Builders of industrial robots need a flanged three-phase AC servo motor with its cables, to drive one joint from an existing servo drive in a cabinet. The joint has its own brake.

The joint offers an 80 mm square face with a 70 H7 locating bore, 4 mm deep, and four M6 threads on a 90 mm circle, on the diagonals. Screws enter from the motor's side. The driven shaft is 11 h6 and ends 32 mm in front of that face, in a 35 mm tunnel. It has one bearing, at its far end, so the motor must support this end. It has a flat for a locking screw, centred 49 mm in front of the face and reached from above.

The drive has M4 studs for three phases and earth, and a 15-way Micro-D socket with 2-56 jack threads. The socket supplies 5 V, 200 mA, and expects complementary A, B, Z and U, V, W signals.

We machine, wind and assemble. Suppliers offer casting, forging, extrusion, sheet metal, stamping, sintering, moulding, rubber, printing, heat treatment, plating and electronics.

| Need | Target or limit |
|---|---|
| Output | 500 W at 3,000 r/min; 1.6 N·m continuous, 4.8 N·m peak |
| Supply | 200 V class drive |
| Shaft load | 250 N across, 40 mm in front of the face; 100 N along, either way |
| Bearing life at that load | 15,000 h |
| Length behind the face, without cables | 200 mm |
| Room round the axis | 95 × 95 mm; cable entries to 70 mm from the axis |
| Mass without cables | 3 kg |
| Position step | 0.1° or finer |
| Cable length | 1.8 m |
| Surroundings | 0 to 40 °C, dust and oil mist, IP54 |
| Standard | IEC 60034-1, class F winding |
| Volume | 10,000 a year |
| Direct cost | €120 |

## Design

Positions are in mm from the mounting face, positive to the rear.

**What the joint asks of the motor**

1. **Load cases.** 1.6 N·m × 314 rad/s = 503 W. Peak torque sizes the joints between parts. The 250 N side load sizes shaft and bearings, and continuous torque sizes the winding.

**Torque inside the length**

2. **Permanent magnets.** The rotor is 41 across its band and 55 long, so continuous torque needs a shear stress of 1.6 / (2 × 72.6 cm³) = 11 kPa. I estimate that an unventilated induction rotor gives about half. It would need 55 mm more stack, and the motor would end at 232, past the 200 limit.

3. **One coil on each tooth.** There are twelve slots and eight poles. A distributed coil would span a 45° pole pitch, 21 mm at 27 mm radius. A tooth coil spans about 9 mm, and its end turns don't cross. Four coils in series make a phase: 140 turns of 0.65 wire, about 1.05 Ω cold. At an estimated 3.4 A, copper loss is 3 × 1.05 × 3.4² = 36 W cold.

4. **Insulation that leaves room for the needle.** PPS liners 0.5 thick leave a 2.2 lane for a 1.8 needle. After winding, a T-shaped wedge closes each slot, and its fin parts the phases. Moulded end insulators carry the turns. A ring-shaped circuit board links the coils, so nobody joins 24 wire ends by hand.

5. **Smooth turning.** Twelve slots and eight poles cog every 15°. The magnets lie in two rows turned 7.5° apart, half a period. The poles stand 3.75° off the core's tab and one pack is turned over, so one sheet outline serves both rows. A 0.3 glass band backs up the magnets' glue and leaves a 0.5 air gap.

**Carrying someone else's shaft**

6. **A rigid sleeve.** A flexible coupling would cope with misalignment, but the driven shaft needs support here. A steel sleeve, 28 across, joins the 14 mm motor shaft to the 11 mm shaft. A key drives it on the motor side: 4.8 / 0.007 = 686 N. The driven side uses the flat and one M5 screw.

7. **Bearings.** A 6202 in front is clamped both ways and takes the axial load. A 6201 behind slides against a 50 N wave washer, so heat can lengthen the shaft. Their centres are 100.5 apart. The front one carries 250 × 152 / 100.5 = 378 N, the rear one 128 N. With 100 N of pull and the washer's 50 N, the front equivalent load is about 0.5 kN. With a 7.8 kN rating, life is (7.8/0.5)³ = 3,800 million turns, or 21,000 h.

8. **Shaft.** It is C45. The weakest section in bending is the 14.4 grinding relief under the front bearing's rear edge: 12.3 N·m / 293 mm³ = 42 MPa before notch effects. A notch factor of 3 makes it 126, against about 250 for C45 in rotating bending.

**A frame that holds the stator and sheds its heat**

9. **Extruded housing.** A cast tube with 1° of draft would taper 1.6 mm a side over 89 mm. An extruded 6063 tube has none, and its screw ports come free, which serves the cost aim. The ports sit 12° from the mounting holes, so a 10 mm M6 head passes the rib with 0.8 to spare.

10. **Shrink fit.** The sheets are 0.08 to 0.19 larger than their seat. At 100 °C about 0.02 remains. That gives about 1.5 MPa on 12,100 mm², and with friction of 0.1 it holds some 60 N·m against 4.8.

11. **Cast ends.** Flange, rear bracket and encoder cover have bosses and hollows that would be costly to mill from solid. They are die-cast in A380, with stock left where they are turned.

**Keeping phases away from signals**

12. **Two rooms.** Power connections sit in the rear bracket, in front of its web; the encoder sits behind it. The bearing hub runs forward as a guard to the connection board. The 1.5 gap there is too small for a 2.2 core.

13. **An encoder without its own bearings.** A complete encoder would bring bearings and a coupling, with their cost and length. Here a 1,000-line glass disc rides on the motor shaft between a lamp and a sensor. The sensor is soldered under the encoder's board, 1.2 from the disc. Four edges a line give 4,000 steps, 0.09° each. The hub clamps at any angle, so U, V, W can match the poles. The cup trims the last 6° either way.

14. **Fixed cables.** Sealed connectors on the motor would cost more than glands. Power uses four 0.75 mm² cores through a nylon M16 gland. Signals use seven pairs through a brass M12 gland that clamps the braid. Inside, both end in keyed plugs, except the earth core, which has its own screw. Outside, they end in M4 ring terminals and a 15-way Micro-D plug.

**Making, at 10,000 a year**

- Sheets: stamped, 1.1 million each for stator and rotor; rotor sheets interlock in the die.
- End insulators and encoder cup: injection moulded in PBT-GF30.
- Liners and wedges: extruded PPS, cut to length.
- Shaft: turned, milled, seal track hardened, seats ground. Sleeve and brass disc hub: turned.
- Retainer, balance plates and gasket: punched from sheet.
- Bought: bearings, seals, magnets, wire, disc, lamp, sensor, glands, plugs, screws.

**Assembly and service**

1. Weld the stator sheets, insulate, wind, push in the wedges, solder on the board and varnish.
2. Heat the housing to 170 °C and drop the stator in from the rear.
3. Press the rotor packs onto the shaft, bond and band the magnets, balance, and press on the rear bearing.
4. Fit front bearing and retainer in the flange, then rotor, circlip and seal. Guide the rotor into the stator with a fixture.
5. Plug in the phases and fit the rear bracket, which arrives with its cable tested.
6. Fit cup and disc hub. Hold the rotor with direct current, set the index and lock the hub. Then fit the board, which covers the hub's screw.
7. Plug in the encoder cable, screw the cover down on its gasket, then fit key and sleeve.

For encoder service, the cover comes off with four screws. Board and disc lift out before the cup.

**Check against the brief**

- Joint's face and shaft: met. The pilot is 69.97 to 70.00 and stands 3 high in the 4 deep bore; the M5 screw sits at 49.
- Output and 200 V supply: sized for it; torque, current and voltage to be tested.
- Shaft load: bearings and shaft meet it by calculation; the set screws' grip against the 100 N pull is to be tested. The M5 screw is the weak spot: with friction of 0.15 at screw and bore, peak torque needs 4.8 / (2 × 0.15 × 0.0055) = 2.9 kN of clamping. The tightening torque must be set for that, then tested with reversals.
- Bearing life: met, 21,000 h by calculation; grease life to be tested.
- Length: met, 177 over the gland; the encoder cable's bend needs about 30 more behind it.
- Room: met, 84 across the cover's lugs; the power gland reaches 62 from the axis, and its cable needs more room to bend, out to about 100 as drawn, which the buyer must confirm is free.
- Mass: met on an estimate of 2.7 kg.
- Position step: met, 0.09°.
- Drive's encoder socket: open. The model has no line driver yet for the complementary signals. The board needs one, and its current must be summed against the 200 mA.
- Cables: met, about 2 m each.
- 0 to 40 °C and IP54: to be tested. O-rings, gasket, glands and a lip seal facing the joint serve it.
- IEC 60034-1, class F: to be tested. The wire is class F, and liners and wedges are PPS of a grade rated for at least 155 °C. PET would cost less, but it is usually rated for only 130 °C, and the whole winding would miss the class. Before release, the PBT end insulators, the connection board and the varnish must be shown to hold the class with them. I estimate a 75 K rise on a 250 × 250 × 6 plate, so 115 °C at 40 °C.
- Volume: not shown. Dies and moulds suit 10,000 a year, but the times for winding, banding and assembly must be worked out.
- Cost: not costed; parts and work must be priced against the €120 before release. Extruded housing, cast ends, bearingless encoder and fixed cables serve it.

Still open: at the tightest fit the housing's hoop stress is 69,000 × 0.19 / 70 = 187 MPa, above the alloy's guaranteed yield of about 170 MPa, so the sheets' upper limit must come down, say from 0.09 to 0.04, which gives 138 MPa. The fit then needs proving. No sensor watches the winding; the drive must model its heat. The buyer must confirm that it does, or the winding needs a thermistor. The encoder sensor's mounting tolerances need checking against its data sheet. One mounting screw lies behind the power gland and needs a ball-ended key.

design.py (build123d, millimetres) builds the pieces and their assembly, and ends with product, the parts list, where each made piece names the folder of its shop programs. Its other words: bodies: what moves as one, the first standing still; joins: how the copies of a body hold; joints: a tree, each at 0 in the pose drawn; flexible: thin and springy; cables: drawn only; order: each copy with the way it comes from, and how far; show: about six seconds of the product at work; stands: false if it is held, hung or bolted down; mounted: what a wall, door or bench holds; carries: the load of its use; yearly: how many are made in a year; spec: the ratings, loads, sizes and flows of such a product; drives: what moves each axis; tolerances: datums, sizes and fits that matter, by piece. Part 1 of 2:

FILE: design.py
"""Flanged AC servo motor, 500 W at 3000 r/min, with optical encoder, cables and coupling sleeve.

The motor's own frame has z along the shaft, from the mounting face to the rear, and y up.
Angles are seen from the rear. Sections are lists of (radius, z) or (radius, z, corner radius).
"""
import functools
import math

from build123d import *


# ---- General
AXIS_HEIGHT = 47
STOCK = 0.5  # machining stock on die castings
DRAFT = 2
CAST_FILLET, MOULD_FILLET = 0.8, 0.5
FOOT_SINK = 0.05  # the fillets of bosses and ribs run out just under their wall
LEAD_IN = 0.5
SPIGOT_PLAY = 0.03
SPIGOT_L = 4
BODY_SEAL = (70, 1)  # O-rings on both spigots
BODY_SEAL_CHAMFER = 1.4  # the housing's chamfers squeeze them 18 % and are 80 % full
CLEARANCE = {3: 3.4, 4: 4.5}  # ISO 273 medium
TAP_DRILL = {3: 2.5, 4: 3.3, 5: 4.2, 12: 10.5, 16: 14.5}
PITCH = {3: 0.5, 4: 0.7, 5: 0.8, 12: 1.5, 16: 1.5}  # 12 and 16: cable entry threads, EN 60423

# ---- Flange: 80 frame, pilot 70 h7, four 6.6 holes on a 90 circle
FLANGE_W = 80
FLANGE_T = 7
FLANGE_CORNER = 4
PILOT_D, PILOT_LIMITS = 69.98, (-0.01, 0.02)  # 70 h7
PILOT_H = 3
PILOT_RIM_D = 64.6
MOUNT_CIRCLE = 90
MOUNT_HOLE = 6.6
BOSS_D = 33
BOSS_H = 2
WEB_T = 3.5
TIE_CIRCLE = 82.5  # the screws that hold flange and bracket to the housing
TIE_ANGLE = 33
TIE_SEAT_D = 9.5
TIE_SEAT_DEPTH = 4.4  # the heads stay 0.5 under the mounting face
TIE_SCREW_L = 12
RETAINER_CIRCLE = 45
RETAINER_ANGLE = 30
RETAINER_THREAD_L, RETAINER_DRILL_L = 7.5, 8.5  # blind, so that nothing passes the shaft seal
PIN_HOLE_D = 3.2  # the fixtures clock the flange by these
PIN_HOLE_DEPTH = 5
SCREW_BOSS_D = 7
FLANGE_RIBS, FLANGE_RIB_T, FLANGE_RIB_H = 6, 2.5, 5

# ---- Bearings, sealed and greased for life, and shaft seal; bore, outside, width
FRONT_BEARING = (15, 35, 11)  # 6202
REAR_BEARING = (12, 32, 10)  # 6201
FRONT_BEARING_Z = 6
REAR_BEARING_Z = 107
CREEP_RING = (32, 1.5)  # an O-ring centres the floating outer ring and keeps it from turning in its warm seat
CREEP_GROOVE_D, CREEP_GROOVE_W, CREEP_GROOVE_Z = 34.4, 2, 2.5  # squeezes it 20 %, and is 74 % full
SEAL = (15, 28, 5)  # its lip faces the machine, and is packed with grease
SEAL_Z = -1.5
NECK_D = 25  # between seal and bearing, room for the circlip's pliers
HUB_D = 42
HUB_END = FRONT_BEARING_Z + FRONT_BEARING[2] - 0.15  # the retainer nips the outer ring, which may be 0.12 narrow
RETAINER_T = 1.5
RETAINER_BORE = 29
RETAINER_LOBE_R = 4.5
WAVE_WASHER = (26.4, 31.6, 0.4)
WAVE_WASHER_H = 1.6  # 50 N; 3.0 when free
SHIM = (22, 31.8, 0.3)  # DIN 988 22 x 32; keeps the washer's crests off the aluminium, and is chosen to set its height
CIRCLIP_GROOVE_D, CIRCLIP_T = 14.3, 1  # DIN 471 15 x 1

# ---- Housing
BODY_D = 76
HOUSING_L = 89
HOUSING_END = FLANGE_T + HOUSING_L
HOUSING_BORE = 70
HOUSING_RAW_BORE = 68.6  # as extruded; its end stops the stator
STATOR_KEY_W, STATOR_KEY_R = 3, 34.9  # an extruded groove that boring leaves in the shoulder; it clocks the stator
RIB_D = 8
RIB_FILLET = 1.5
RIB_THREAD_L = 12
LABEL_L, LABEL_ARC, LABEL_T = 25, 51, 0.15
LABEL_ANGLE = 56
LABEL_Z = (41, 67)

# ---- Stator: 12 slots, 110 sheets
SLOTS = 12
SHEET_T = 0.5
SHEETS = 110
STACK_L = SHEETS * SHEET_T
STACK_Z = 31
STACK_END = STACK_Z + STACK_L
STATOR_D = HOUSING_BORE + 0.1  # shrink fit, still tight when hot
STATOR_LIMITS, STATOR_SEAT_LIMITS = (0, 0.09), (0, 0.02)  # the blanking die starts at size and wears larger; the seat is fine-bored
STATOR_BORE = 42
TOOTH_W = 5.2
TOOTH_TIP = 22.2  # along a tooth, from the axis: where the slot begins
TOOTH_ROOT = 31  # and where it ends
SLOT_OPENING = 2.4
NEEDLE_LANE = 2.2  # stays free between the liner's lips and between two coils, for a winding needle of 1.8
SLOT_FILLET = 0.8
PEG_CIRCLE, PEG_HOLE, PEG_L = 64.6, 2.5, 2.5  # the stacking holes also locate the insulators
WELD_NOTCH_R = 1
LINER_T, LINER_OVERHANG = 0.5, 2.5
WEDGE_T, WEDGE_FIN, WEDGE_OVERHANG = 0.6, 1.2, 7.5  # its cap laps the liner's lips, 2.6 of creepage to the iron; its fin parts the phases
INSULATOR_D = 68
INSULATOR_T = 1.5
INSULATOR_H = 9.5
INSULATOR_WALL = 1.2
GATE_FLAT = 0.7  # on the rim; keeps the gate's vestige off the housing's shoulder
SADDLE_H, SADDLE_R = 3.5, 1
CHEEK_W, CHEEK_H = 8.4, 7
COIL_INNER, COIL_OUTER = TOOTH_TIP + LINER_T + WEDGE_T + 0.05, TOOTH_ROOT - LINER_T - 0.05  # 21 mm2 a side: room for 40 turns of 0.65 wire, and 35 are wound
PIN_W, PIN_L, PIN_R, PIN_PITCH = 0.64, 8, 22.1, 3.4  # the needle wraps each coil's ends round two square pins in its cheek
PIN_SEAT_D, PIN_DEPTH = 0.8, 3  # only their corners bite

# ---- Connection board on the rear end winding, and the phases' plug
CONNECTION_D, CONNECTION_BORE, CONNECTION_T, PIN_HOLE = 65, 39, 1.6, 1.1
CONNECTION_Z = STACK_END + INSULATOR_H
HEADER_R, HEADER_ANGLE, HEADER_PITCH, HEADER_PIN, HEADER_HOLE = 26.8, 135, 5.08, 1.1, 1.4
HEADER_L, HEADER_W, HEADER_H, HEADER_WALL = 17, 6.6, 8, 0.8
PHASE_PLUG_H = 11  # mated, above the board

# ---- Rotor: 8 poles in two rows
POLES = 8
CORE_FLATS = 34.4
CORE_BORE = 18
CORE_PIP_W, CORE_PIP_R = 1.1, 19.2
CORE_HOLE, CORE_HOLE_CIRCLE = 3, 26
DIMPLE_D, DIMPLE_H, DIMPLE_FIT = 2, 0.25, 0.02  # the die interlocks the sheets into two packs
CORE_KEY_W, CORE_KEY_R = 3, 8.15  # the shaft's groove for the sheets' tabs: width, floor from the axis
MAGNET_W, MAGNET_T, MAGNET_EDGE = 12.8, 3, 1  # 0.25 narrower than the seat between two pips
MAGNET_L = STACK_L / 2 - 0.5  # each row stops on its balance plate; the stack may be a sheet short
SKEW = 7.5  # half a cogging period: the poles stand half of it off the tab, and one pack is turned over
BAND_T = 0.3  # leaves an air gap of 0.5
BALANCE_D, BALANCE_T = 39, 3

# ---- Shaft: 14 h6 end with a DIN 6885 key
SHAFT_FRONT, SHAFT_SHOULDER = -30, -4.5
SHAFT_END_D, SHAFT_END_LIMITS = 13.99, (-0.001, 0.01)  # 14 h6
SEAL_TRACK_D, SEAL_TRACK_END = 14.95, 3.4
SEAL_TRACK_LIMITS = (-0.05, 0.02)  # inside the seal's 15 h11 (DIN 3760), and under the bore of the bearing that passes over it
SHAFT_NECK_D = 16.2
COLLAR_D = 21
JOURNAL_FIT, JOURNAL_LIMITS = 0.005, (-0.004, 0.004)  # k5
CORE_FIT = 0.04  # and a straight knurl
ENCODER_SEAT_D = 7.99
ENCODER_SEAT_Z = REAR_BEARING_Z + REAR_BEARING[2] + 1
RELIEF_W, RELIEF_DEPTH = 1.1, 0.3  # grinding reliefs and circlip groove
CENTRE_HOLE_D = 3.6
SHAFT_THREAD_L, SHAFT_DRILL_L = 7.5, 9.5  # M3, for the disc hub
KEY_W, KEY_L, KEYWAY_DEPTH = 5, 20, 3
KEY_Z = -18
KEY_ANGLE = 270

# ---- Sleeve
SLEEVE_D = 28
SLEEVE_L = 49
SLEEVE_BORE = 11  # H7, for the driven shaft
SLEEVE_SEAT_D, SLEEVE_SEAT_L = 14, 25  # H7; its floor stops on the shaft's end
SLEEVE_RELIEF_D, SLEEVE_RELIEF_W = 19, 4  # chip room under the keyway
SLEEVE_KEYWAY = 9.3  # DIN 6885, from the axis
SLEEVE_CHAMFER = 0.8
SET_SCREW_FROM_END, SET_SCREW_SINK = 5, 5.8

# ---- Rear bracket: a cup that holds the power connections; its web walls them off from the encoder
LUG_T = 5
LUG_D = 9
BRACKET_T = 25
REAR_FACE = HOUSING_END + BRACKET_T
CUP_D, CUP_L, CUP_DRAFT = 73.1, 22, 1.2
REAR_HUB_D = 39
GUARD_D = 36  # the hub tapers on to the connection board's bore, and keeps the power cores off the shaft
INSULATOR_ROOM_D, INSULATOR_ROOM_L = 67.6, 5  # bored in the spigot, round the corners of the rear insulator
SHAFT_HOLE = 11
COVER_PILOT_D = 65
COVER_CIRCLE, COVER_ANGLE, COVER_RIB_D = 79, 15, 7.4
COVER_THREAD_L, COVER_DRILL_L = 7, 8.5
ENCODER_PILOT_D, ENCODER_PILOT_H, ENCODER_PILOT_PLAY = 16, 1.5, 0.06
INNER_BOSS_H, EARTH_BOSS_H = 3, 4
EARTH_R, EARTH_ANGLE = 26.2, 225
ENTRY_ANGLE, ENTRY_Z, ENTRY_R, ENTRY_PAD_W, ENTRY_SEAT_D = 330, 11, 39, 22, 24  # the power cable's gland, on a pad low on the side

# ---- Encoder cover
MOTOR_L = 157
COVER_Z = HOUSING_END + CUP_L
COVER_L = MOTOR_L - COVER_Z
COVER_D = 69.4
COVER_WALL, COVER_TOP = 2.5, 2
COVER_RIM_D, COVER_RIM_T, COVER_LUG_D = 73, 3, 7.4
COVER_BOSS_D, COVER_BOSS_H = 18, 6  # tapped for the encoder cable's gland
GASKET_ID, GASKET_OD, GASKET_T = 65.2, 69.2, 1
GASKET_SEAT_D, GASKET_SEAT_DEPTH = 71, 0.8  # squeezes the gasket 20 %, and is 82 % full

# ---- Encoder; heights above the bracket's rear face
ENCODER_D = 47
ENCODER_FLOOR, ENCODER_WALL = 2, 1.5
EAR_R, EAR_SWING, EAR_W = 27.5, 6, 7.6
POST_CIRCLE, POST_D, POST_HOLE, POST_ANGLE = 40.6, 5.3, 1.7, 90
DOWEL_CIRCLE, DOWEL_POST_D, DOWEL_D, DOWEL_HOLE = 42, 2.8, 1.5, 1.55  # two moulded pegs locate the board
TRACK_R = 14.5  # the middle of the disc's tracks, in line with lamp and sensor
LAMP_D, LAMP_FLANGE_D, LAMP_FLANGE_T, LAMP_TAB, LAMP_PITCH, LAMP_LEG = 4.7, 5.6, 0.3, 1, 2.54, 1.2  # TO-46
LAMP_Z, LAMP_SOCKET_H = 4.5, 7
LAMP_POCKET_D = 8.4  # passes flange and tab from below
CHANNEL_W, CHANNEL_H = 4, 1.2  # the lamp's leads leave under the floor
DISC_D, DISC_T, DISC_Z = 33.2, 0.5, 12
DISC_PLAY = 0.2  # room to centre the tracks on the hub's bore before the glue is cured
SENSOR_W, SENSOR_T, SENSOR_GAP = 5, 0.9, 1.2  # the phased array needs no mask, and bears 0.2 of shift and 0.5 of gap either way
DISC_HUB_Z, DISC_HUB_D, DISC_HUB_BORE = 2.3, 13, 8
DISC_HUB_STOP, DISC_HUB_FLOOR, DISC_HUB_RECESS_D = 8.5, 2, 7.6  # a screw clamps its floor on the shaft's end, at any angle
SHAFT_REAR = REAR_FACE + DISC_HUB_STOP
DISC_SEAT_D, DISC_SPIGOT_D, DISC_SPIGOT_H = 17, 11, 1.2
BOARD_Z, BOARD_T, BOARD_HOLE = DISC_Z + DISC_T + SENSOR_GAP + SENSOR_T, 1.6, 2.4
SOCKET_Y, SOCKET_WAYS, LAMP_SOCKET_Y, LAMP_WAYS = 13, 14, -18, 2  # JST GH, side entry
SOCKET_W, SOCKET_H, SOCKET_PITCH, SOCKET_ENDS = 4.1, 4.25, 1.25, 4.5
CONTACT_GRIP = 0.03

# ---- Cables and their ends
POWER_D, SIGNAL_D, CORE_D = 8, 5.5, 2.2
MAGNET_WIRE_D, WIRE_D = 0.7, 0.8  # over the enamel; the lamp's leads
PAIR_D = 1.2  # a twisted pair as one strand
# Glands: thread, its length, spanner, height, top of the body's hexagon, outside of the seal, bore
POWER_GLAND = (16, 7, 19, 23, 5.5, 13.2, 10.8)
SIGNAL_GLAND = (12, 6, 14, 20, 5.6, 9.1, 7.3)
GLAND_RING_T = 1
LOOP_R, LOOP_BEND = 24.5, 8.5  # the cores' slack lies round the bearing's hub
RING_D, RING_HOLE, RING_T = 6.6, 4.3, 0.7  # size 1.25-M4
BARREL_D, BARREL_START, BARREL_END = 3.3, 6.5, 11.3
SHRINK_D, SHRINK_L = 9.6, 24
MARKER_D, MARKER_L = 3.6, 6
PLUG_W, PLUG_L, PLUG_T = 24.5, 28, 10
PLUG_NECK_W, PLUG_NECK_L, PLUG_WAIST_W = 17, 13, 14.5
PLUG_SCREW_X, PLUG_SCREW_Y, PLUG_SCREW_SEAT, PLUG_SCREW_SINK = 11, 5, 3.8, 1.6
BOOT_D, BOOT_L, BOOT_NECK_D, BOOT_NECK_L = 9, 4, 7, 6
# The plug's face is a 15-way Micro-D (MIL-DTL-83513) with 2-56 jack screws
PLUG_NOSE_W, PLUG_NOSE_L, PLUG_NOSE_T, PLUG_PITCH = 12.3, 4.7, 4.7, 1.27
JACK_PITCH, JACK_D, JACK_REACH, JACK_HEAD_D, JACK_HEAD_L = 18.16, 2.18, 2.5, 3.6, 4
JACK_COLLAR_D, JACK_COLLAR_X, JACK_COLLAR_L = 3.2, 20, 1  # keeps it captive

UP = (Align.CENTER, Align.CENTER, Align.MIN)
DOWN = (Align.CENTER, Align.CENTER, Align.MAX)


def polar(r, angle):
    return r * math.cos(math.radians(angle)), r * math.sin(math.radians(angle))


def circle_of(d, count, start):
    return [polar(d / 2, start + 360 * k / count) for k in range(count)]


def swung(point, angle):
    """The point turned about the axis; a corner radius stays with it."""
    x, y, *more = point
    c, s = polar(1, angle)
    return (x * c - y * s, x * s + y * c, *more)


def lean(height, angle=DRAFT):
    return height * math.tan(math.radians(angle))


def outline(points, plane=Plane.XY):
    """A closed outline; a third number rounds that corner."""
    with BuildSketch(plane) as sketch:
        with BuildLine():
            Polyline(*[p[:2] for p in points], close=True)
        make_face()
        for x, y, r in (p for p in points if len(p) == 3):
            fillet(sketch.vertices().sort_by_distance((x, y, 0))[0], r)
    return sketch.sketch


def section(points):
    return outline(points, Plane.XZ)


def boss(d, height, draft=3, blend=CAST_FILLET):
    """A boss that stands on z = 0, with its draft and a fillet at its foot."""
    foot = d / 2 + lean(height, draft)
    with BuildPart() as part:
        revolve(section([(0, -1), (foot + blend + 0.2, -1), (foot + blend + 0.2, -FOOT_SINK), (foot, -FOOT_SINK, blend), (d / 2, height), (0, height)]))
    return part.part


def blind_thread(size, thread_l, drill_l):
    """A tapped hole that runs down from z = 0 and ends in the drill's point."""
    core = TAP_DRILL[size] / 2
    with BuildPart() as hole:
        revolve(section([(0, 0), (size / 2, 0), (size / 2, -thread_l), (core, -thread_l), (core, -drill_l), (0, -drill_l - lean(core, 31))]))
    return hole.part


def lugged(d, lug_d, circle, angle, pad=None):
    """A circle with four lugs, and perhaps a pad (reach, width, angle), all blended in."""
    with BuildSketch() as sketch:
        Circle(d / 2)
        with PolarLocations(circle / 2, 4, angle):
            Circle(lug_d / 2)
            Rectangle(lug_d, lug_d, align=(Align.MAX, Align.CENTER))
        if pad:
            Rectangle(*pad, align=(Align.MIN, Align.CENTER))
        fillet([v for v in sketch.vertices() if abs(math.hypot(v.X, v.Y) - d / 2) < 0.01 and min(abs(v.X), abs(v.Y)) > 0.01], RIB_FILLET)
    return sketch.sketch


MOUNT_HOLES = circle_of(MOUNT_CIRCLE, 4, 45)
TIE_HOLES = circle_of(TIE_CIRCLE, 4, TIE_ANGLE)
COVER_HOLES = circle_of(COVER_CIRCLE, 4, COVER_ANGLE)
RETAINER_HOLES = circle_of(RETAINER_CIRCLE, 3, RETAINER_ANGLE)
EAR_HOLES = circle_of(2 * EAR_R, 2, 0)
EARTH_HOLE = polar(EARTH_R, EARTH_ANGLE)
POSTS = circle_of(POST_CIRCLE, 3, POST_ANGLE)
DOWELS = circle_of(DOWEL_CIRCLE, 2, 0)
PEG_HOLES = circle_of(PEG_CIRCLE, 3, 90)
SPIGOT_R = (HOUSING_BORE - SPIGOT_PLAY) / 2


# ---------------------------------------------------------------- Flange

FLANGE_PILOT_CUT = [(PILOT_D / 2 - 0.3, -PILOT_H), (PILOT_D / 2, -PILOT_H + 0.3), (PILOT_D / 2, 0)]
FLANGE_SEAL_CUT = [(SEAL[1] / 2 + LEAD_IN, -BOSS_H), (SEAL[1] / 2, -BOSS_H + LEAD_IN), (SEAL[1] / 2, SEAL_Z + SEAL[2])]
FLANGE_SEAT_CUT = [(FRONT_BEARING[1] / 2 + LEAD_IN, HUB_END), (FRONT_BEARING[1] / 2, HUB_END - LEAD_IN), (FRONT_BEARING[1] / 2, FRONT_BEARING_Z),
                   (NECK_D / 2, FRONT_BEARING_Z), (NECK_D / 2, SEAL_Z + SEAL[2])]
FLANGE_SPIGOT_CUT = [(SPIGOT_R - LEAD_IN, FLANGE_T + SPIGOT_L), (SPIGOT_R, FLANGE_T + SPIGOT_L - LEAD_IN), (SPIGOT_R, FLANGE_T)]
FLANGE_CORE_PARTING = SEAL_Z + SEAL[2] - STOCK


@functools.cache
def flange_casting():
    half, rim = FLANGE_W / 2, PILOT_RIM_D / 2
    front, back, hub = -STOCK, FLANGE_T + STOCK, HUB_END + STOCK
    pilot, spigot, seat, seal, neck = PILOT_D / 2 + STOCK, SPIGOT_R + STOCK, FRONT_BEARING[1] / 2 - STOCK, SEAL[1] / 2 - STOCK, NECK_D / 2 - STOCK
    screw_boss = boss(SCREW_BOSS_D, hub - WEB_T)
    with BuildPart() as casting:
        with BuildSketch(Plane.XY.offset(front)) as plate:
            Rectangle(FLANGE_W, FLANGE_W)
            chamfer(plate.vertices(), FLANGE_CORNER)
        extrude(amount=back - front, taper=1.7)
        Cylinder(half - 3, 4 * FLANGE_T, mode=Mode.SUBTRACT)
        revolve(section([
            (seal + 0.1, -BOSS_H - STOCK), (BOSS_D / 2 - 0.1, -BOSS_H - STOCK), (BOSS_D / 2 + 0.3, 0, 1),  # seal boss
            (rim - 0.6, 0, 1.5), (rim + 0.1, -PILOT_H - STOCK), (pilot - 0.1, -PILOT_H - STOCK), (pilot + 0.1, front, CAST_FILLET),  # pilot
            (half - 2, front), (half - 2, back), (spigot + 0.1, back, CAST_FILLET), (spigot - 0.1, back + SPIGOT_L),  # spigot
            (rim + 0.2, back + SPIGOT_L), (rim - 0.4, WEB_T, 1.5),
            (HUB_D / 2 + 0.7, WEB_T, 1.5), (HUB_D / 2, hub), (seat + 0.2, hub), (seat - 0.4, FRONT_BEARING_Z + STOCK, CAST_FILLET),  # bearing hub
            (neck + 0.1, FRONT_BEARING_Z + STOCK), (neck - 0.2, FLANGE_CORE_PARTING), (seal - 0.3, FLANGE_CORE_PARTING, CAST_FILLET)]))
        side = [(FLANGE_RIB_T / 2 + 1, WEB_T - 1), (FLANGE_RIB_T / 2 + 1, WEB_T - FOOT_SINK), (FLANGE_RIB_T / 2, WEB_T - FOOT_SINK, CAST_FILLET),
                (FLANGE_RIB_T / 2 - lean(FLANGE_RIB_H, 3), WEB_T + FLANGE_RIB_H)]
        rib = outline(side + [(-u, *more) for u, *more in side[::-1]], Plane.YZ.offset(HUB_D / 2 - 1))
        for k in range(FLANGE_RIBS):
            extrude(rib.rotate(Axis.Z, RETAINER_ANGLE + 360 * k / FLANGE_RIBS), rim + 2 - HUB_D / 2)
        with Locations(*[(x, y, WEB_T) for x, y in RETAINER_HOLES]):
            add(screw_boss)
    return casting.part


def make_flange():
    far, tapped = FLANGE_W, blind_thread(3, RETAINER_THREAD_L, RETAINER_DRILL_L)
    with BuildPart() as flange:
        add(flange_casting())
        revolve(section([(0, -far), (far, -far), (far, 0), *FLANGE_PILOT_CUT[::-1], (HUB_D / 2, -PILOT_H), (HUB_D / 2, -BOSS_H),
                         *FLANGE_SEAL_CUT, (0, SEAL_Z + SEAL[2])]), mode=Mode.SUBTRACT)
        revolve(section([(0, far), (far, far), (far, FLANGE_T), *FLANGE_SPIGOT_CUT[::-1], (HUB_D / 2 + 8, FLANGE_T + SPIGOT_L),
                         (HUB_D / 2 + 8, HUB_END), *FLANGE_SEAT_CUT, (0, SEAL_Z + SEAL[2])]), mode=Mode.SUBTRACT)
        with Locations(*MOUNT_HOLES):
            Cylinder(MOUNT_HOLE / 2, FLANGE_T, align=UP, mode=Mode.SUBTRACT)
        with Locations(*TIE_HOLES):
            Cylinder(CLEARANCE[4] / 2, FLANGE_T, align=UP, mode=Mode.SUBTRACT)
            Cylinder(TIE_SEAT_D / 2, TIE_SEAT_DEPTH, align=UP, mode=Mode.SUBTRACT)
        with Locations(*RETAINER_HOLES):
            Cylinder(PIN_HOLE_D / 2, PIN_HOLE_DEPTH, align=UP, mode=Mode.SUBTRACT)
        with Locations(*[(x, y, HUB_END) for x, y in RETAINER_HOLES]):
            add(tapped, mode=Mode.SUBTRACT)
    return flange.part


@functools.cache
def retainer_outline():
    with BuildSketch() as sketch:
        Circle(HUB_D / 2)
        with Locations(*RETAINER_HOLES):
            Circle(RETAINER_LOBE_R)
        fillet([v for v in sketch.vertices() if abs(math.hypot(v.X, v.Y) - HUB_D / 2) < 0.01 and abs(v.Y) > 0.01], 3)
    return sketch.sketch


def make_bearing_retainer():
    with BuildPart() as retainer:
        extrude(retainer_outline(), RETAINER_T)
        Hole(RETAINER_BORE / 2)
        with Locations(*RETAINER_HOLES):
            Hole(CLEARANCE[3] / 2)
    return retainer.part


# ---------------------------------------------------------------- Housing, bracket, cover

HOUSING_FRONT_CUT = [(HOUSING_BORE / 2 + BODY_SEAL_CHAMFER, 0), (HOUSING_BORE / 2, BODY_SEAL_CHAMFER), (HOUSING_BORE / 2, SPIGOT_L + 1),
                     (HOUSING_RAW_BORE / 2, SPIGOT_L + 1)]
HOUSING_REAR_CUT = [(HOUSING_BORE / 2 + BODY_SEAL_CHAMFER, HOUSING_L), (HOUSING_BORE / 2, HOUSING_L - BODY_SEAL_CHAMFER), (HOUSING_BORE / 2, STACK_Z - FLANGE_T),
                    (HOUSING_RAW_BORE / 2, STACK_Z - FLANGE_T)]


def housing_outline():
    return lugged(BODY_D, RIB_D, TIE_CIRCLE, TIE_ANGLE)


def stator_key(play=0.0):
    """The outline of the groove at the top of the housing's bore; with play, of the tab that enters it."""
    half, foot, top = STATOR_KEY_W / 2 - play, INSULATOR_D / 2 - 1, STATOR_KEY_R - play
    return outline([(half, foot), (half, top, 0.4), (-half, top, 0.4), (-half, foot)])


def make_housing():
    with BuildPart() as housing:
        extrude(housing_outline(), HOUSING_L)
        revolve(section([(0, 0), *HOUSING_FRONT_CUT, *HOUSING_REAR_CUT[::-1], (0, HOUSING_L)]), mode=Mode.SUBTRACT)
        extrude(stator_key(), HOUSING_L, mode=Mode.SUBTRACT)
        with Locations(*TIE_HOLES):
            Hole(TAP_DRILL[4] / 2)  # screw ports
        with Locations(*[(x, y, z) for x, y in TIE_HOLES for z in (0, HOUSING_L - RIB_THREAD_L)]):
            Cylinder(4 / 2, RIB_THREAD_L, align=UP, mode=Mode.SUBTRACT)  # M4
    return housing.part


REAR_SEAT_R = REAR_BEARING[1] / 2 + 0.005  # H7, the outer ring slides
REAR_HUB_END = REAR_BEARING_Z - HOUSING_END
REAR_SEAT_FLOOR = REAR_HUB_END + REAR_BEARING[2] + WAVE_WASHER_H + SHIM[2]
GUARD_END, GUARD_BORE_R = CONNECTION_Z + CONNECTION_T - HOUSING_END, REAR_SEAT_R + LEAD_IN
BRACKET_SEAT_CUT = [(GUARD_BORE_R + LEAD_IN, GUARD_END), (GUARD_BORE_R, GUARD_END + LEAD_IN), (GUARD_BORE_R, REAR_HUB_END),
                    (REAR_SEAT_R, REAR_HUB_END + LEAD_IN), (REAR_SEAT_R, REAR_SEAT_FLOOR)]
BRACKET_SPIGOT_CUT = [(SPIGOT_R - LEAD_IN, -SPIGOT_L), (SPIGOT_R, LEAD_IN - SPIGOT_L), (SPIGOT_R, 0)]
BRACKET_ROOM_END = INSULATOR_ROOM_L - SPIGOT_L
BRACKET_ROOM_CUT = [(INSULATOR_ROOM_D / 2, -SPIGOT_L), (INSULATOR_ROOM_D / 2, BRACKET_ROOM_END), (INSULATOR_ROOM_D / 2 - 1, BRACKET_ROOM_END + 1)]
ENCODER_PILOT_R, COVER_PILOT_R = (ENCODER_PILOT_D - ENCODER_PILOT_PLAY) / 2, (COVER_PILOT_D - 0.1) / 2
BRACKET_REAR_CUT = [(ENCODER_PILOT_R - 0.3, BRACKET_T + ENCODER_PILOT_H), (ENCODER_PILOT_R, BRACKET_T + ENCODER_PILOT_H - 0.3), (ENCODER_PILOT_R, BRACKET_T),
                    (COVER_PILOT_R - LEAD_IN, BRACKET_T), (COVER_PILOT_R, BRACKET_T - LEAD_IN), (COVER_PILOT_R, CUP_L)]
BRACKET_WEB = BRACKET_T - WEB_T
ENTRY = Location((0, 0, ENTRY_Z), (0, 0, ENTRY_ANGLE)) * Location((ENTRY_R, 0, 0), (0, 90, 0))  # on the pad's face; its z points outward


@functools.cache
def bracket_casting():
    front, back, face = -STOCK, CUP_L + STOCK, BRACKET_T + STOCK
    spigot, seat, step, pilot = SPIGOT_R + STOCK, REAR_SEAT_R - STOCK, COVER_PILOT_D / 2 + STOCK, ENCODER_PILOT_D / 2 + STOCK
    mouth, wall = spigot - 2.1, spigot + 0.7
    ear_boss, earth_boss = boss(SCREW_BOSS_D - 0.5, INNER_BOSS_H), boss(SCREW_BOSS_D + 0.5, EARTH_BOSS_H)
    cup = lugged(CUP_D, COVER_RIB_D, COVER_CIRCLE, COVER_ANGLE, (ENTRY_R + 0.3 + lean(back - front, CUP_DRAFT), ENTRY_PAD_W, ENTRY_ANGLE))
    rim = lugged(BODY_D, LUG_D, TIE_CIRCLE, TIE_ANGLE)
    with BuildPart() as casting:
        extrude(Plane.XY.offset(front) * cup, back - front, taper=CUP_DRAFT)
        extrude(Plane.XY.offset(front) * rim, LUG_T - front, taper=DRAFT)
        Cylinder(wall - 0.4, 4 * BRACKET_T, mode=Mode.SUBTRACT)
        revolve(section([
            (SHAFT_HOLE / 2, REAR_SEAT_FLOOR - STOCK), (seat - 0.4, REAR_SEAT_FLOOR - STOCK, CAST_FILLET), (seat + 0.7, GUARD_END),  # bearing hub and guard
            (GUARD_D / 2, GUARD_END), (REAR_HUB_D / 2, REAR_HUB_END), (REAR_HUB_D / 2 + 0.6, BRACKET_WEB, 1), (mouth - lean(BRACKET_WEB + SPIGOT_L, 2.4), BRACKET_WEB, 1),
            (mouth, front - SPIGOT_L), (spigot - 0.1, front - SPIGOT_L), (spigot + 0.1, front, LEAD_IN),  # spigot
            (wall, front), (wall - 0.3, back), (step + 0.1, back, CAST_FILLET), (step - 0.1, face),  # the cover's pilot
            (pilot + 0.1, face, CAST_FILLET), (pilot - 0.1, face + ENCODER_PILOT_H), (SHAFT_HOLE / 2 + 0.4, face + ENCODER_PILOT_H)]))
        with Locations(*[(x, y, BRACKET_WEB) for x, y in EAR_HOLES]):
            add(ear_boss, rotation=(180, 0, 0))
        with Locations((*EARTH_HOLE, BRACKET_WEB)):
            add(earth_boss, rotation=(180, 0, 0))
    return casting.part


def make_rear_bracket():
    far, tapped = FLANGE_W, blind_thread(3, COVER_THREAD_L, COVER_DRILL_L)
    with BuildPart() as bracket:
        add(bracket_casting())
        revolve(section([(0, -far), (far, -far), (far, 0), *BRACKET_SPIGOT_CUT[::-1], *BRACKET_ROOM_CUT, (REAR_HUB_D / 2 + 5, GUARD_END),
                         *BRACKET_SEAT_CUT, (0, REAR_SEAT_FLOOR)]), mode=Mode.SUBTRACT)
        revolve(section([(0, far), (far, far), (far, CUP_L), *BRACKET_REAR_CUT[::-1], (0, BRACKET_T + ENCODER_PILOT_H)]), mode=Mode.SUBTRACT)
        with Locations((0, 0, REAR_HUB_END + CREEP_GROOVE_Z)):
            Cylinder(CREEP_GROOVE_D / 2, CREEP_GROOVE_W, align=UP, mode=Mode.SUBTRACT)
        with Locations(*TIE_HOLES):
            Hole(CLEARANCE[4] / 2)
        with Locations(*[(x, y, CUP_L) for x, y in COVER_HOLES]):
            add(tapped, mode=Mode.SUBTRACT)
        with Locations(*EAR_HOLES):
            Hole(3 / 2)  # M3
        with Locations(EARTH_HOLE):
            Hole(4 / 2)  # M4
        with Locations(ENTRY):
            Cylinder(ENTRY_SEAT_D / 2, 2, align=UP, mode=Mode.SUBTRACT)  # spot face
            Cylinder(POWER_GLAND[0] / 2, 10, align=DOWN, mode=Mode.SUBTRACT)  # M16 x 1.5
    return bracket.part


COVER_MOUTH_CUT = [(GASKET_SEAT_D / 2, 0), (GASKET_SEAT_D / 2, GASKET_SEAT_DEPTH), (COVER_PILOT_D / 2 + 0.3, GASKET_SEAT_DEPTH),
                   (COVER_PILOT_D / 2, GASKET_SEAT_DEPTH + 0.3), (COVER_PILOT_D / 2, BRACKET_T - CUP_L + 0.5)]


@functools.cache
def cover_casting():
    outside, inside, ceiling = COVER_D / 2, COVER_D / 2 - COVER_WALL, COVER_L - COVER_TOP
    gland_boss, cored = boss(COVER_BOSS_D, COVER_BOSS_H - COVER_TOP), TAP_DRILL[SIGNAL_GLAND[0]] / 2 - 0.3
    with BuildPart() as casting:
        with BuildSketch(Plane.XY.offset(-STOCK)):
            add(lugged(COVER_RIM_D, COVER_LUG_D, COVER_CIRCLE, COVER_ANGLE))
        extrude(amount=COVER_RIM_T + STOCK, taper=3)
        revolve(section([(0, COVER_RIM_T), (outside + 1, COVER_RIM_T), (outside, COVER_RIM_T + 1), (outside - lean(COVER_L - COVER_RIM_T), COVER_L, 3), (0, COVER_L)]))
        revolve(section([(0, -STOCK), (inside, -STOCK), (inside - lean(ceiling), ceiling, 1), (0, ceiling)]), mode=Mode.SUBTRACT)
        with Locations((0, 0, ceiling)):
            add(gland_boss, rotation=(180, 0, 0))
        with Locations((0, 0, COVER_L)):
            Cone(cored - lean(COVER_BOSS_H, 4), cored, COVER_BOSS_H, align=DOWN, mode=Mode.SUBTRACT)
    return casting.part


def make_encoder_cover():
    with BuildPart() as cover:
        add(cover_casting())
        revolve(section([(0, -1), (FLANGE_W, -1), (FLANGE_W, 0), *COVER_MOUTH_CUT, (0, COVER_MOUTH_CUT[-1][1])]), mode=Mode.SUBTRACT)
        with Locations(*COVER_HOLES):
            Hole(CLEARANCE[3] / 2)
        Hole(SIGNAL_GLAND[0] / 2)  # M12 x 1.5
    return cover.part


def make_cover_gasket():
    with BuildPart() as gasket:
        Cylinder(GASKET_OD / 2, GASKET_T, align=UP)
        Hole(GASKET_ID / 2)
    return gasket.part


# ---------------------------------------------------------------- Stator

HALF_SLOT = 180 / SLOTS


def across_slot(point):
    """The point's mirror image in the middle plane of the slot that follows the tooth on +x."""
    x, y = point[:2]
    c, s = polar(1, 2 * HALF_SLOT)
    return (x * c + y * s, x * s - y * c, *point[2:])


def slot_side(inset=0.0):
    """From under the tooth's tip along its flank to the slot's deepest point; inset is the distance from the iron."""
    corner, root = SLOT_FILLET - inset, TOOTH_ROOT - inset
    return [(TOOTH_TIP + inset, TOOTH_W / 2 + inset, corner), (root, TOOTH_W / 2 + inset, corner), (root, lean(root, HALF_SLOT), corner)]


def beside(u, gap):
    """The point at u along the tooth that lies on the edge of a gap about the slot's middle plane."""
    return u, lean(u, HALF_SLOT) - gap / 2 / math.cos(math.radians(HALF_SLOT))


def slot_points():
    side = [beside(STATOR_BORE / 2 - 2, SLOT_OPENING), beside(TOOTH_TIP, SLOT_OPENING), *slot_side()]
    return side + [across_slot(p) for p in side[-2::-1]]


@functools.cache
def slotted_ring(d, bore):
    with BuildSketch() as sketch:
        Circle(d / 2)
        Circle(bore / 2, mode=Mode.SUBTRACT)
        with PolarLocations(0, SLOTS):
            add(outline(slot_points()), mode=Mode.SUBTRACT)
    return sketch.sketch


def make_stator_lamination():
    with BuildPart() as sheet:
        with BuildSketch():
            add(slotted_ring(STATOR_D, STATOR_BORE))
            with Locations(*PEG_HOLES):
                Circle(PEG_HOLE / 2, mode=Mode.SUBTRACT)
            with PolarLocations(STATOR_D / 2, 3, 30):
                Circle(WELD_NOTCH_R, mode=Mode.SUBTRACT)
        extrude(amount=SHEET_T)
    return sheet.part


LINER_L, WEDGE_L = STACK_L + 2 * LINER_OVERHANG, STACK_L + 2 * WEDGE_OVERHANG
PINS = [swung((PIN_R, side * PIN_PITCH / 2), 360 * k / SLOTS) for k in range(SLOTS) for side in (-1, 1)]  # each coil's start and end
HEADER_PINS = [swung((HEADER_R, k * HEADER_PITCH), HEADER_ANGLE) for k in (-1, 0, 1)]  # U, V, W


def liner_face(inset):
    side = [beside(TOOTH_TIP + inset, NEEDLE_LANE), *slot_side(inset)]
    return side + [across_slot(p) for p in side[-2::-1]]


def make_slot_liner():
    with BuildPart() as liner:
        extrude(outline(liner_face(0) + liner_face(LINER_T)[::-1]), LINER_L, dir=(0, 0, 1))
    return liner.part


def make_slot_wedge():
    """A T section, pushed in after winding."""
    low, high, edge, end = TOOTH_TIP + LINER_T, TOOTH_TIP + LINER_T + WEDGE_T, TOOTH_W / 2 + LINER_T + 0.3, COIL_OUTER - 0.05
    side = [beside(low, 0), (low, edge, 0.25), (high, edge, 0.25), (*beside(high, WEDGE_FIN), 0.3), (*beside(end, WEDGE_FIN), 0.3)]
    with BuildPart() as wedge:
        extrude(outline(side + [across_slot(p) for p in side[:0:-1]]), WEDGE_L, dir=(0, 0, 1))
    return wedge.part


def make_end_insulator():
    tip = STATOR_BORE / 2 + 0.1
    with BuildPart() as insulator:
        extrude(slotted_ring(INSULATOR_D, 2 * tip), INSULATOR_T)
        extrude(stator_key(0.15), INSULATOR_T)
        split(bisect_by=Plane.YZ.offset(INSULATOR_D / 2 - GATE_FLAT), keep=Keep.BOTTOM)
        with BuildSketch(Plane.XY.offset(INSULATOR_T)):  # outer wall; the connection board rests on it
            RegularPolygon(TOOTH_ROOT + 0.1 + INSULATOR_WALL, SLOTS, major_radius=False, rotation=HALF_SLOT)
        wall = extrude(amount=INSULATOR_H - INSULATOR_T, taper=0.7)
        fillet([insulator.edges().sort_by_distance(foot.center())[0] for foot in wall.edges().group_by(Axis.Z)[0]], MOULD_FILLET)
        with BuildSketch(Plane.XY.offset(INSULATOR_T)):
            RegularPolygon(TOOTH_ROOT + 0.1, SLOTS, major_radius=False, rotation=HALF_SLOT)
        extrude(amount=INSULATOR_H - INSULATOR_T, taper=-0.7, mode=Mode.SUBTRACT)
        half = TOOTH_W / 2
        side = [(tip, CHEEK_W / 2), (TOOTH_TIP, CHEEK_W / 2), (TOOTH_TIP, half), (COIL_INNER, half)]
        cheek = outline([(u, -v) for u, v in side] + side[::-1], Plane.XY.offset(INSULATOR_T))
        saddle = outline([(-half, 0), (half, 0), (half, SADDLE_H, SADDLE_R - 0.1), (-half, SADDLE_H, SADDLE_R - 0.1)], Plane.YZ.offset(TOOTH_TIP - 0.5))
        for k in range(SLOTS):
            extrude(cheek.rotate(Axis.Z, 360 * k / SLOTS), CHEEK_H - INSULATOR_T, taper=0.6)  # keeps the turns out of the wedge's way
            extrude(saddle.rotate(Axis.Z, 360 * k / SLOTS), TOOTH_ROOT - TOOTH_TIP + 1)  # the wire bends over it
        with Locations(*[(x, y, CHEEK_H) for x, y in PINS]):
            Cylinder(PIN_SEAT_D / 2, PIN_DEPTH, align=DOWN, mode=Mode.SUBTRACT)
        with Locations(*PEG_HOLES):
            Cone(PEG_HOLE / 2 - 0.25, PEG_HOLE / 2 - 0.1, PEG_L, align=DOWN)
    return insulator.part


def coil_build(u):
    """How thick the winding lies on the liner, at u from the axis."""
    return beside(u, NEEDLE_LANE)[1] - TOOTH_W / 2 - LINER_T


def make_coil():
    """The room that the turns on one tooth take."""
    w, l = TOOTH_W + 2 * LINER_T, STACK_L + 2 * SADDLE_H
    with BuildPart() as coil:
        for u in (COIL_INNER, COIL_OUTER):
            with BuildSketch(Plane.YZ.offset(u)):
                RectangleRounded(w + 2 * coil_build(u), l + 2 * coil_build(u), SADDLE_R + coil_build(u))
        loft()
        with BuildSketch(Plane.YZ):
            RectangleRounded(w, l, SADDLE_R)
        extrude(amount=TOOTH_ROOT, mode=Mode.SUBTRACT)
        fillet(coil.faces().sort_by(Axis.X)[-1].inner_wires()[0].edges(), SLOT_FILLET - LINER_T)
    return coil.part


def make_connection_board():
    with BuildPart() as board:
        Cylinder(CONNECTION_D / 2, CONNECTION_T, align=UP)
        Hole(CONNECTION_BORE / 2)
        with Locations(*PINS):
            Hole(PIN_HOLE / 2)
        with Locations(*HEADER_PINS):
            Hole(HEADER_HOLE / 2)
    return board.part


# ---------------------------------------------------------------- Rotor

FRONT_JOURNAL_D, REAR_JOURNAL_D = FRONT_BEARING[0] + JOURNAL_FIT, REAR_BEARING[0] + JOURNAL_FIT
COLLAR_Z = (FRONT_BEARING_Z + FRONT_BEARING[2], STACK_Z - BALANCE_T)
# Seats, from each end of the shaft to the collar: diameter, where it begins, its shoulder
CORE_END = STACK_END + BALANCE_T + 1
CORE_SEAT, NECK_SEAT = (CORE_BORE + CORE_FIT, CORE_END, COLLAR_Z[1]), (SHAFT_NECK_D, REAR_BEARING_Z, CORE_END)
FRONT_SEATS = [(SHAFT_END_D, SHAFT_FRONT, SHAFT_SHOULDER), (SEAL_TRACK_D, SHAFT_SHOULDER, SEAL_TRACK_END), (FRONT_JOURNAL_D, SEAL_TRACK_END, COLLAR_Z[0])]
REAR_SEATS = [(ENCODER_SEAT_D, SHAFT_REAR, ENCODER_SEAT_Z), (REAR_JOURNAL_D, ENCODER_SEAT_Z, REAR_BEARING_Z), NECK_SEAT, CORE_SEAT]
SEAT_CHAMFER = 0.3
CORE_KEY_Z = (STACK_Z, CORE_END + CORE_KEY_W)  # the centres of its round ends; it runs out over the neck


def seat_points(seats):
    points = []
    for d, start, end in seats:
        way, r = math.copysign(1, end - start), d / 2
        points += [(r - SEAT_CHAMFER, start), (r, start + way * SEAT_CHAMFER), (r, end - way * RELIEF_W),
                   (r - RELIEF_DEPTH, end - way * RELIEF_W), (r - RELIEF_DEPTH, end)]
    return points + [(COLLAR_D / 2 - SEAT_CHAMFER, end), (COLLAR_D / 2, end + way * SEAT_CHAMFER)]


def make_shaft():
    centre_depth, tapped = CENTRE_HOLE_D / 2 / math.tan(math.radians(30)), blind_thread(3, SHAFT_THREAD_L, SHAFT_DRILL_L)
    with BuildPart() as shaft:
        revolve(section([(0, SHAFT_FRONT + centre_depth), (CENTRE_HOLE_D / 2, SHAFT_FRONT), *seat_points(FRONT_SEATS),
                         *seat_points(REAR_SEATS)[::-1], (CENTRE_HOLE_D / 2, SHAFT_REAR), (0, SHAFT_REAR - centre_depth)]))
        with BuildSketch(Plane.XY.offset(FRONT_BEARING_Z)):  # circlip groove
            Circle(COLLAR_D / 2)
            Circle(CIRCLIP_GROOVE_D / 2, mode=Mode.SUBTRACT)
        extrude(amount=-RELIEF_W, mode=Mode.SUBTRACT)
        with BuildSketch(Plane.XZ.offset(SHAFT_END_D / 2 - KEYWAY_DEPTH)):
            with Locations((0, KEY_Z)):
                SlotOverall(KEY_L, KEY_W, rotation=90)
        extrude(amount=KEY_W, mode=Mode.SUBTRACT)
        with BuildSketch(Plane.XZ.offset(CORE_KEY_R)):  # groove for the rotor packs' tabs
            with Locations((0, sum(CORE_KEY_Z) / 2)):
                SlotCenterToCenter(CORE_KEY_Z[1] - CORE_KEY_Z[0], CORE_KEY_W, rotation=90)
        extrude(amount=CORE_KEY_W, mode=Mode.SUBTRACT)
        with Locations((0, 0, SHAFT_REAR)):
            add(tapped, mode=Mode.SUBTRACT)
    return shaft.part


def rotor_points():
    """An octagon whose corners carry pips that place the magnets."""
    half = 180 / POLES
    foot = (CORE_FLATS / 2 - CORE_PIP_W / 2 * math.sin(math.radians(half))) / math.cos(math.radians(half))
    pip = [(foot, -CORE_PIP_W / 2), (CORE_PIP_R, -CORE_PIP_W / 2, 0.3), (CORE_PIP_R, CORE_PIP_W / 2, 0.3), (foot, CORE_PIP_W / 2)]
    return [swung(point, SKEW / 2 + half + 2 * half * k) for k in range(POLES) for point in pip]


CORE_HOLES, DIMPLES = circle_of(CORE_HOLE_CIRCLE, 4, 45), circle_of(CORE_HOLE_CIRCLE, 4, 0)


@functools.cache
def keyed_bore():
    with BuildSketch() as sketch:
        Circle(CORE_BORE / 2)
        with Locations((0, -CORE_KEY_R - 0.1)):
            RectangleRounded(CORE_KEY_W - 0.1, CORE_KEY_W, 0.25, align=(Align.CENTER, Align.MAX), mode=Mode.SUBTRACT)
    return sketch.sketch


@functools.cache
def rotor_blank():
    with BuildSketch() as sketch:
        add(outline(rotor_points()))
        add(keyed_bore(), mode=Mode.SUBTRACT)
        with Locations(*CORE_HOLES):
            Circle(CORE_HOLE / 2, mode=Mode.SUBTRACT)  # for the die's pilots
    return sketch.sketch


def make_rotor_lamination():
    with BuildPart() as sheet:
        extrude(rotor_blank(), SHEET_T)
        with Locations(*DIMPLES):
            Cylinder(DIMPLE_D / 2, DIMPLE_H, align=UP, mode=Mode.SUBTRACT)
        with Locations(*[(x, y, SHEET_T) for x, y in DIMPLES]):
            Cylinder((DIMPLE_D + DIMPLE_FIT) / 2, DIMPLE_H, align=UP)
    return sheet.part


def make_rotor_end_lamination():
    """Pierced where the others are dimpled, so that the pack ends flat."""
    with BuildPart() as sheet:
        extrude(rotor_blank(), SHEET_T)
        with Locations(*DIMPLES):
            Hole(DIMPLE_D / 2)
    return sheet.part


def make_balance_plate():
    with BuildPart() as plate:
        Cylinder(BALANCE_D / 2, BALANCE_T, align=UP)
        with Locations((0, 0, BALANCE_T)):
            CounterSinkHole(CORE_BORE / 2, CORE_BORE / 2 + LEAD_IN, counter_sink_angle=90)
    return plate.part


def make_magnet():
    foot = CORE_FLATS / 2
    with BuildPart() as magnet:
        with BuildSketch():
            with BuildLine():
                sides = Polyline((foot + MAGNET_EDGE, -MAGNET_W / 2), (foot, -MAGNET_W / 2), (foot, MAGNET_W / 2), (foot + MAGNET_EDGE, MAGNET_W / 2))
                ThreePointArc(sides @ 1, (foot + MAGNET_T, 0), sides @ 0)
            make_face()
        extrude(amount=MAGNET_L, dir=(0, 0, 1))
    return magnet.part


def tube(d, bore, length):
    with BuildPart() as part:
        Cylinder(d / 2, length, align=UP)
        Hole(bore / 2)
    return part.part


def make_magnet_band():
    return tube(CORE_FLATS + 2 * (MAGNET_T + BAND_T), CORE_FLATS + 2 * MAGNET_T, STACK_L)


# The sleeve's z runs from its free end toward the motor.
SLEEVE_STEP = SLEEVE_L - SLEEVE_SEAT_L
SLEEVE_Z = SHAFT_FRONT - SLEEVE_STEP
KEY_SCREW_Z = KEY_Z - SLEEVE_Z

def make_sleeve():
    r, bore, seat, relief = SLEEVE_D / 2, SLEEVE_BORE / 2, SLEEVE_SEAT_D / 2, SLEEVE_RELIEF_D / 2
    with BuildPart() as sleeve:
        revolve(section([(bore + 0.3, 0), (r - SLEEVE_CHAMFER, 0), (r, SLEEVE_CHAMFER), (r, SLEEVE_L - SLEEVE_CHAMFER), (r - SLEEVE_CHAMFER, SLEEVE_L),
                         (seat + 0.2, SLEEVE_L), (seat, SLEEVE_L - 0.2), (seat, SLEEVE_STEP + SLEEVE_RELIEF_W), (relief, SLEEVE_STEP + SLEEVE_RELIEF_W),
                         (relief, SLEEVE_STEP), (bore, SLEEVE_STEP), (bore, 0.3)]))
        with Locations((0, 0, SLEEVE_STEP + 1)):
            Box(KEY_W, SLEEVE_KEYWAY, SLEEVE_SEAT_L, align=(Align.CENTER, Align.MAX, Align.MIN), mode=Mode.SUBTRACT)
        with Locations(Location((0, 0, SET_SCREW_FROM_END), (-90, 0, 0))):
            Cylinder(5 / 2, r, align=UP, mode=Mode.SUBTRACT)  # M5, for the driven shaft
            with Locations((0, 0, r)):
                Cone(5 / 2, SET_SCREW_SINK / 2, (SET_SCREW_SINK - 5) / 2, align=DOWN, mode=Mode.SUBTRACT)
        with Locations(Location((0, 0, KEY_SCREW_Z), (90, 0, 0))):
            Cylinder(4 / 2, r, align=UP, mode=Mode.SUBTRACT)  # M4 over the key
    return sleeve.part


# ---------------------------------------------------------------- Encoder

def make_encoder_housing():
    """A cup that the board closes."""
    r, inner, shoulder = ENCODER_D / 2, ENCODER_D / 2 - ENCODER_WALL, LAMP_Z + LAMP_FLANGE_T
    lamp_socket = boss(LAMP_POCKET_D + 2.2, LAMP_SOCKET_H - ENCODER_FLOOR, 1, MOULD_FILLET)
    with BuildPart() as housing:
        with BuildSketch():
            Circle(r)
            with PolarLocations(0, 2):
                SlotArc(Edge.make_circle(EAR_R, start_angle=-EAR_SWING, end_angle=EAR_SWING), EAR_W)
            Rectangle(2 * EAR_R, 2 * lean(EAR_R, EAR_SWING) + EAR_W - 1)
            with PolarLocations(0, 2):  # the hub is set roughly; the housing turns in these for the last degrees
                SlotArc(Edge.make_circle(EAR_R, start_angle=-EAR_SWING, end_angle=EAR_SWING), CLEARANCE[3], mode=Mode.SUBTRACT)
        extrude(amount=ENCODER_FLOOR)
        revolve(section([(inner, ENCODER_FLOOR), (r, ENCODER_FLOOR), (r - 0.2, BOARD_Z), (inner + 0.2, BOARD_Z)]))
        feet = housing.edges().filter_by_position(Axis.Z, ENCODER_FLOOR - 0.01, ENCODER_FLOOR + 0.01).filter_by(GeomType.CIRCLE)
        fillet([e for e in feet if abs(e.radius - inner) < 0.01], MOULD_FILLET)
        with Locations(*[(x, y, ENCODER_FLOOR) for x, y in POSTS]):
            Cone(POST_D / 2 + 0.2, POST_D / 2, BOARD_Z - ENCODER_FLOOR, align=UP)
        with Locations(*[(x, y, ENCODER_FLOOR) for x, y in DOWELS]):
            Cone(DOWEL_POST_D / 2 + 0.2, DOWEL_POST_D / 2, BOARD_Z - ENCODER_FLOOR, align=UP)
        with Locations(*[(x, y, BOARD_Z) for x, y in DOWELS]):
            Cylinder(DOWEL_D / 2, BOARD_T + 0.4, align=UP)
        chamfer(housing.edges().group_by(Axis.Z)[-1], 0.3)
        with Locations((0, -TRACK_R, ENCODER_FLOOR)):
            add(lamp_socket)
        with Locations((0, -TRACK_R, 0)):  # the lamp goes in lens first, until its flange meets the shoulder
            Cone(LAMP_POCKET_D / 2 + 0.1, LAMP_POCKET_D / 2, shoulder, align=UP, mode=Mode.SUBTRACT)
            with Locations((0, 0, shoulder)):
                Cone(LAMP_D / 2 + 0.1, LAMP_D / 2 + 0.07, LAMP_SOCKET_H - shoulder, align=UP, mode=Mode.SUBTRACT)
            Box(CHANNEL_W, r, CHANNEL_H, align=(Align.CENTER, Align.MAX, Align.MIN), mode=Mode.SUBTRACT)
        Cylinder(ENCODER_PILOT_D / 2, ENCODER_FLOOR, align=UP, mode=Mode.SUBTRACT)
        with Locations(*POSTS):
            Cone(POST_HOLE / 2 + 0.7, POST_HOLE / 2 + 0.55, BOARD_Z / 2, align=UP, mode=Mode.SUBTRACT)
        with Locations(*[(x, y, BOARD_Z) for x, y in POSTS]):
            Cone(POST_HOLE / 2, POST_HOLE / 2 + 0.07, BOARD_Z / 2, align=DOWN, mode=Mode.SUBTRACT)
    return housing.part


DISC_HUB_TOP = DISC_Z + DISC_SPIGOT_H
DISC_HUB_SEAT_CUT = [(DISC_SPIGOT_D / 2 - 0.3, DISC_HUB_TOP), (DISC_SPIGOT_D / 2, DISC_HUB_TOP - 0.3), (DISC_SPIGOT_D / 2, DISC_Z), (DISC_SEAT_D / 2, DISC_Z)]
DISC_HUB_BODY_CUT = [(DISC_HUB_D / 2 - 0.3, DISC_HUB_Z), (DISC_HUB_D / 2, DISC_HUB_Z + 0.3), (DISC_HUB_D / 2, DISC_Z - 1), (DISC_SEAT_D / 2, DISC_Z - 1)]
DISC_HUB_BORE_CUT = [(DISC_HUB_BORE / 2 + 0.3, DISC_HUB_Z), (DISC_HUB_BORE / 2, DISC_HUB_Z + 0.3), (DISC_HUB_BORE / 2, DISC_HUB_STOP), (CLEARANCE[3] / 2, DISC_HUB_STOP)]


def make_disc_hub():
    with BuildPart() as hub:
        revolve(section([(CLEARANCE[3] / 2, DISC_HUB_TOP), *DISC_HUB_SEAT_CUT, *DISC_HUB_BODY_CUT[::-1], *DISC_HUB_BORE_CUT]))
        with Locations((0, 0, DISC_HUB_STOP + DISC_HUB_FLOOR)):
            Cylinder(DISC_HUB_RECESS_D / 2, DISC_HUB_TOP, align=UP, mode=Mode.SUBTRACT)
    return hub.part


def make_encoder_board():
    with BuildPart() as board:
        Cylinder(ENCODER_D / 2, BOARD_T, align=UP)
        with Locations(*POSTS):
            Hole(BOARD_HOLE / 2)
        with Locations(*DOWELS):
            Hole(DOWEL_HOLE / 2)
    return board.part


# ---------------------------------------------------------------- Bought parts

def make_code_disc():
    return tube(DISC_D, DISC_SPIGOT_D + DISC_PLAY, DISC_T)


def make_lamp():
    """TO-46 can with flange, index tab and a collimating lens; its leads are joined to the cropped legs."""
    with BuildPart() as lamp:
        with BuildSketch():
            Circle(LAMP_FLANGE_D / 2)
            Rectangle(LAMP_FLANGE_D / 2 + LAMP_TAB, LAMP_TAB, 45, align=(Align.MIN, Align.CENTER))
        extrude(amount=LAMP_FLANGE_T)
        Cylinder(LAMP_D / 2, 3.8, align=UP)
        with Locations((0, 0, 2.6)):
            Sphere(LAMP_D / 2 - 0.1)
        with GridLocations(LAMP_PITCH, 0, 2, 1):
            Cylinder(0.45 / 2, LAMP_LEG, align=DOWN)
    return lamp.part


def make_encoder_sensor():
    """It hangs under the board, which is z = 0."""
    with BuildPart() as sensor:
        Box(SENSOR_W, SENSOR_W, SENSOR_T, align=DOWN)
    return sensor.part


def socket_length(ways):
    return (ways - 1) * SOCKET_PITCH + SOCKET_ENDS


def make_board_socket(ways):
    length = socket_length(ways)
    with BuildPart() as socket:
        Box(length, SOCKET_W, SOCKET_H, align=UP)
        with Locations((0, -0.6, 0.6)):
            Box(length - 2, SOCKET_W, SOCKET_H - 1.2, align=UP, mode=Mode.SUBTRACT)
            Box(0.3 * length, SOCKET_W, SOCKET_H, align=UP, mode=Mode.SUBTRACT)  # keyway for the latch
    return socket.part


def make_board_plug(ways):
    length = socket_length(ways)
    with BuildPart() as plug:
        with Locations((0, SOCKET_W / 2 - 0.6, 0.6)):
            Box(length - 2, 5.7, SOCKET_H - 1.2 + CONTACT_GRIP, align=(Align.CENTER, Align.MAX, Align.MIN))
            Box(0.3 * length - 0.2, 5, SOCKET_H - 0.4, align=(Align.CENTER, Align.MAX, Align.MIN))
    return plug.part


def make_terminal_pin():
    with BuildPart() as pin:
        Box(PIN_W, PIN_W, PIN_L, align=UP)
        chamfer(pin.edges().filter_by(Axis.Z, reverse=True), 0.15)
        Cylinder(PIN_SEAT_D / 2 + 0.03, PIN_L, align=UP, mode=Mode.INTERSECT)
    return pin.part


def make_phase_socket():
    with BuildPart() as socket:
        Box(HEADER_W, HEADER_L, HEADER_H, align=UP)
        with Locations((0, 0, 2 * HEADER_WALL)):
            Box(HEADER_W - 2 * HEADER_WALL, HEADER_L - 2 * HEADER_WALL, HEADER_H, align=UP, mode=Mode.SUBTRACT)
            Box(HEADER_W, HEADER_PITCH, HEADER_H, align=(Align.MAX, Align.CENTER, Align.MIN), mode=Mode.SUBTRACT)  # keyway for the latch
        with GridLocations(0, HEADER_PITCH, 1, 3):
            Cylinder(HEADER_PIN / 2, CONNECTION_T + 0.7, align=DOWN)
    return socket.part


def make_phase_plug():
    height = PHASE_PLUG_H - 2 * HEADER_WALL
    with BuildPart() as plug:
        with Locations((0, 0, 2 * HEADER_WALL)):
            Box(HEADER_W - 2 * HEADER_WALL + CONTACT_GRIP, HEADER_L - 2 * HEADER_WALL + CONTACT_GRIP, height, align=UP)
            Box(HEADER_W / 2 + 0.5, HEADER_PITCH - 0.2, height, align=(Align.MAX, Align.CENTER, Align.MIN))
    return plug.part


def make_inner_ring(size):
    bore, _, width = size
    with BuildPart() as ring:
        Cylinder(bore / 2 + 3.2, width, align=UP)
        Hole(bore / 2)
        with Locations((0, 0, width / 2)):
            Torus(bore / 2 + 5, 3, mode=Mode.SUBTRACT)  # raceway
    return ring.part


def make_outer_ring(size):
    bore, outside, width = size
    with BuildPart() as ring:
        Cylinder(outside / 2, width, align=UP)
        chamfer(ring.edges().filter_by(GeomType.CIRCLE), 0.3)
        Hole(bore / 2 + 3.4)
        with Locations((0, 0, width / 2)):
            Torus(bore / 2 + 5, 2.97)
    return ring.part
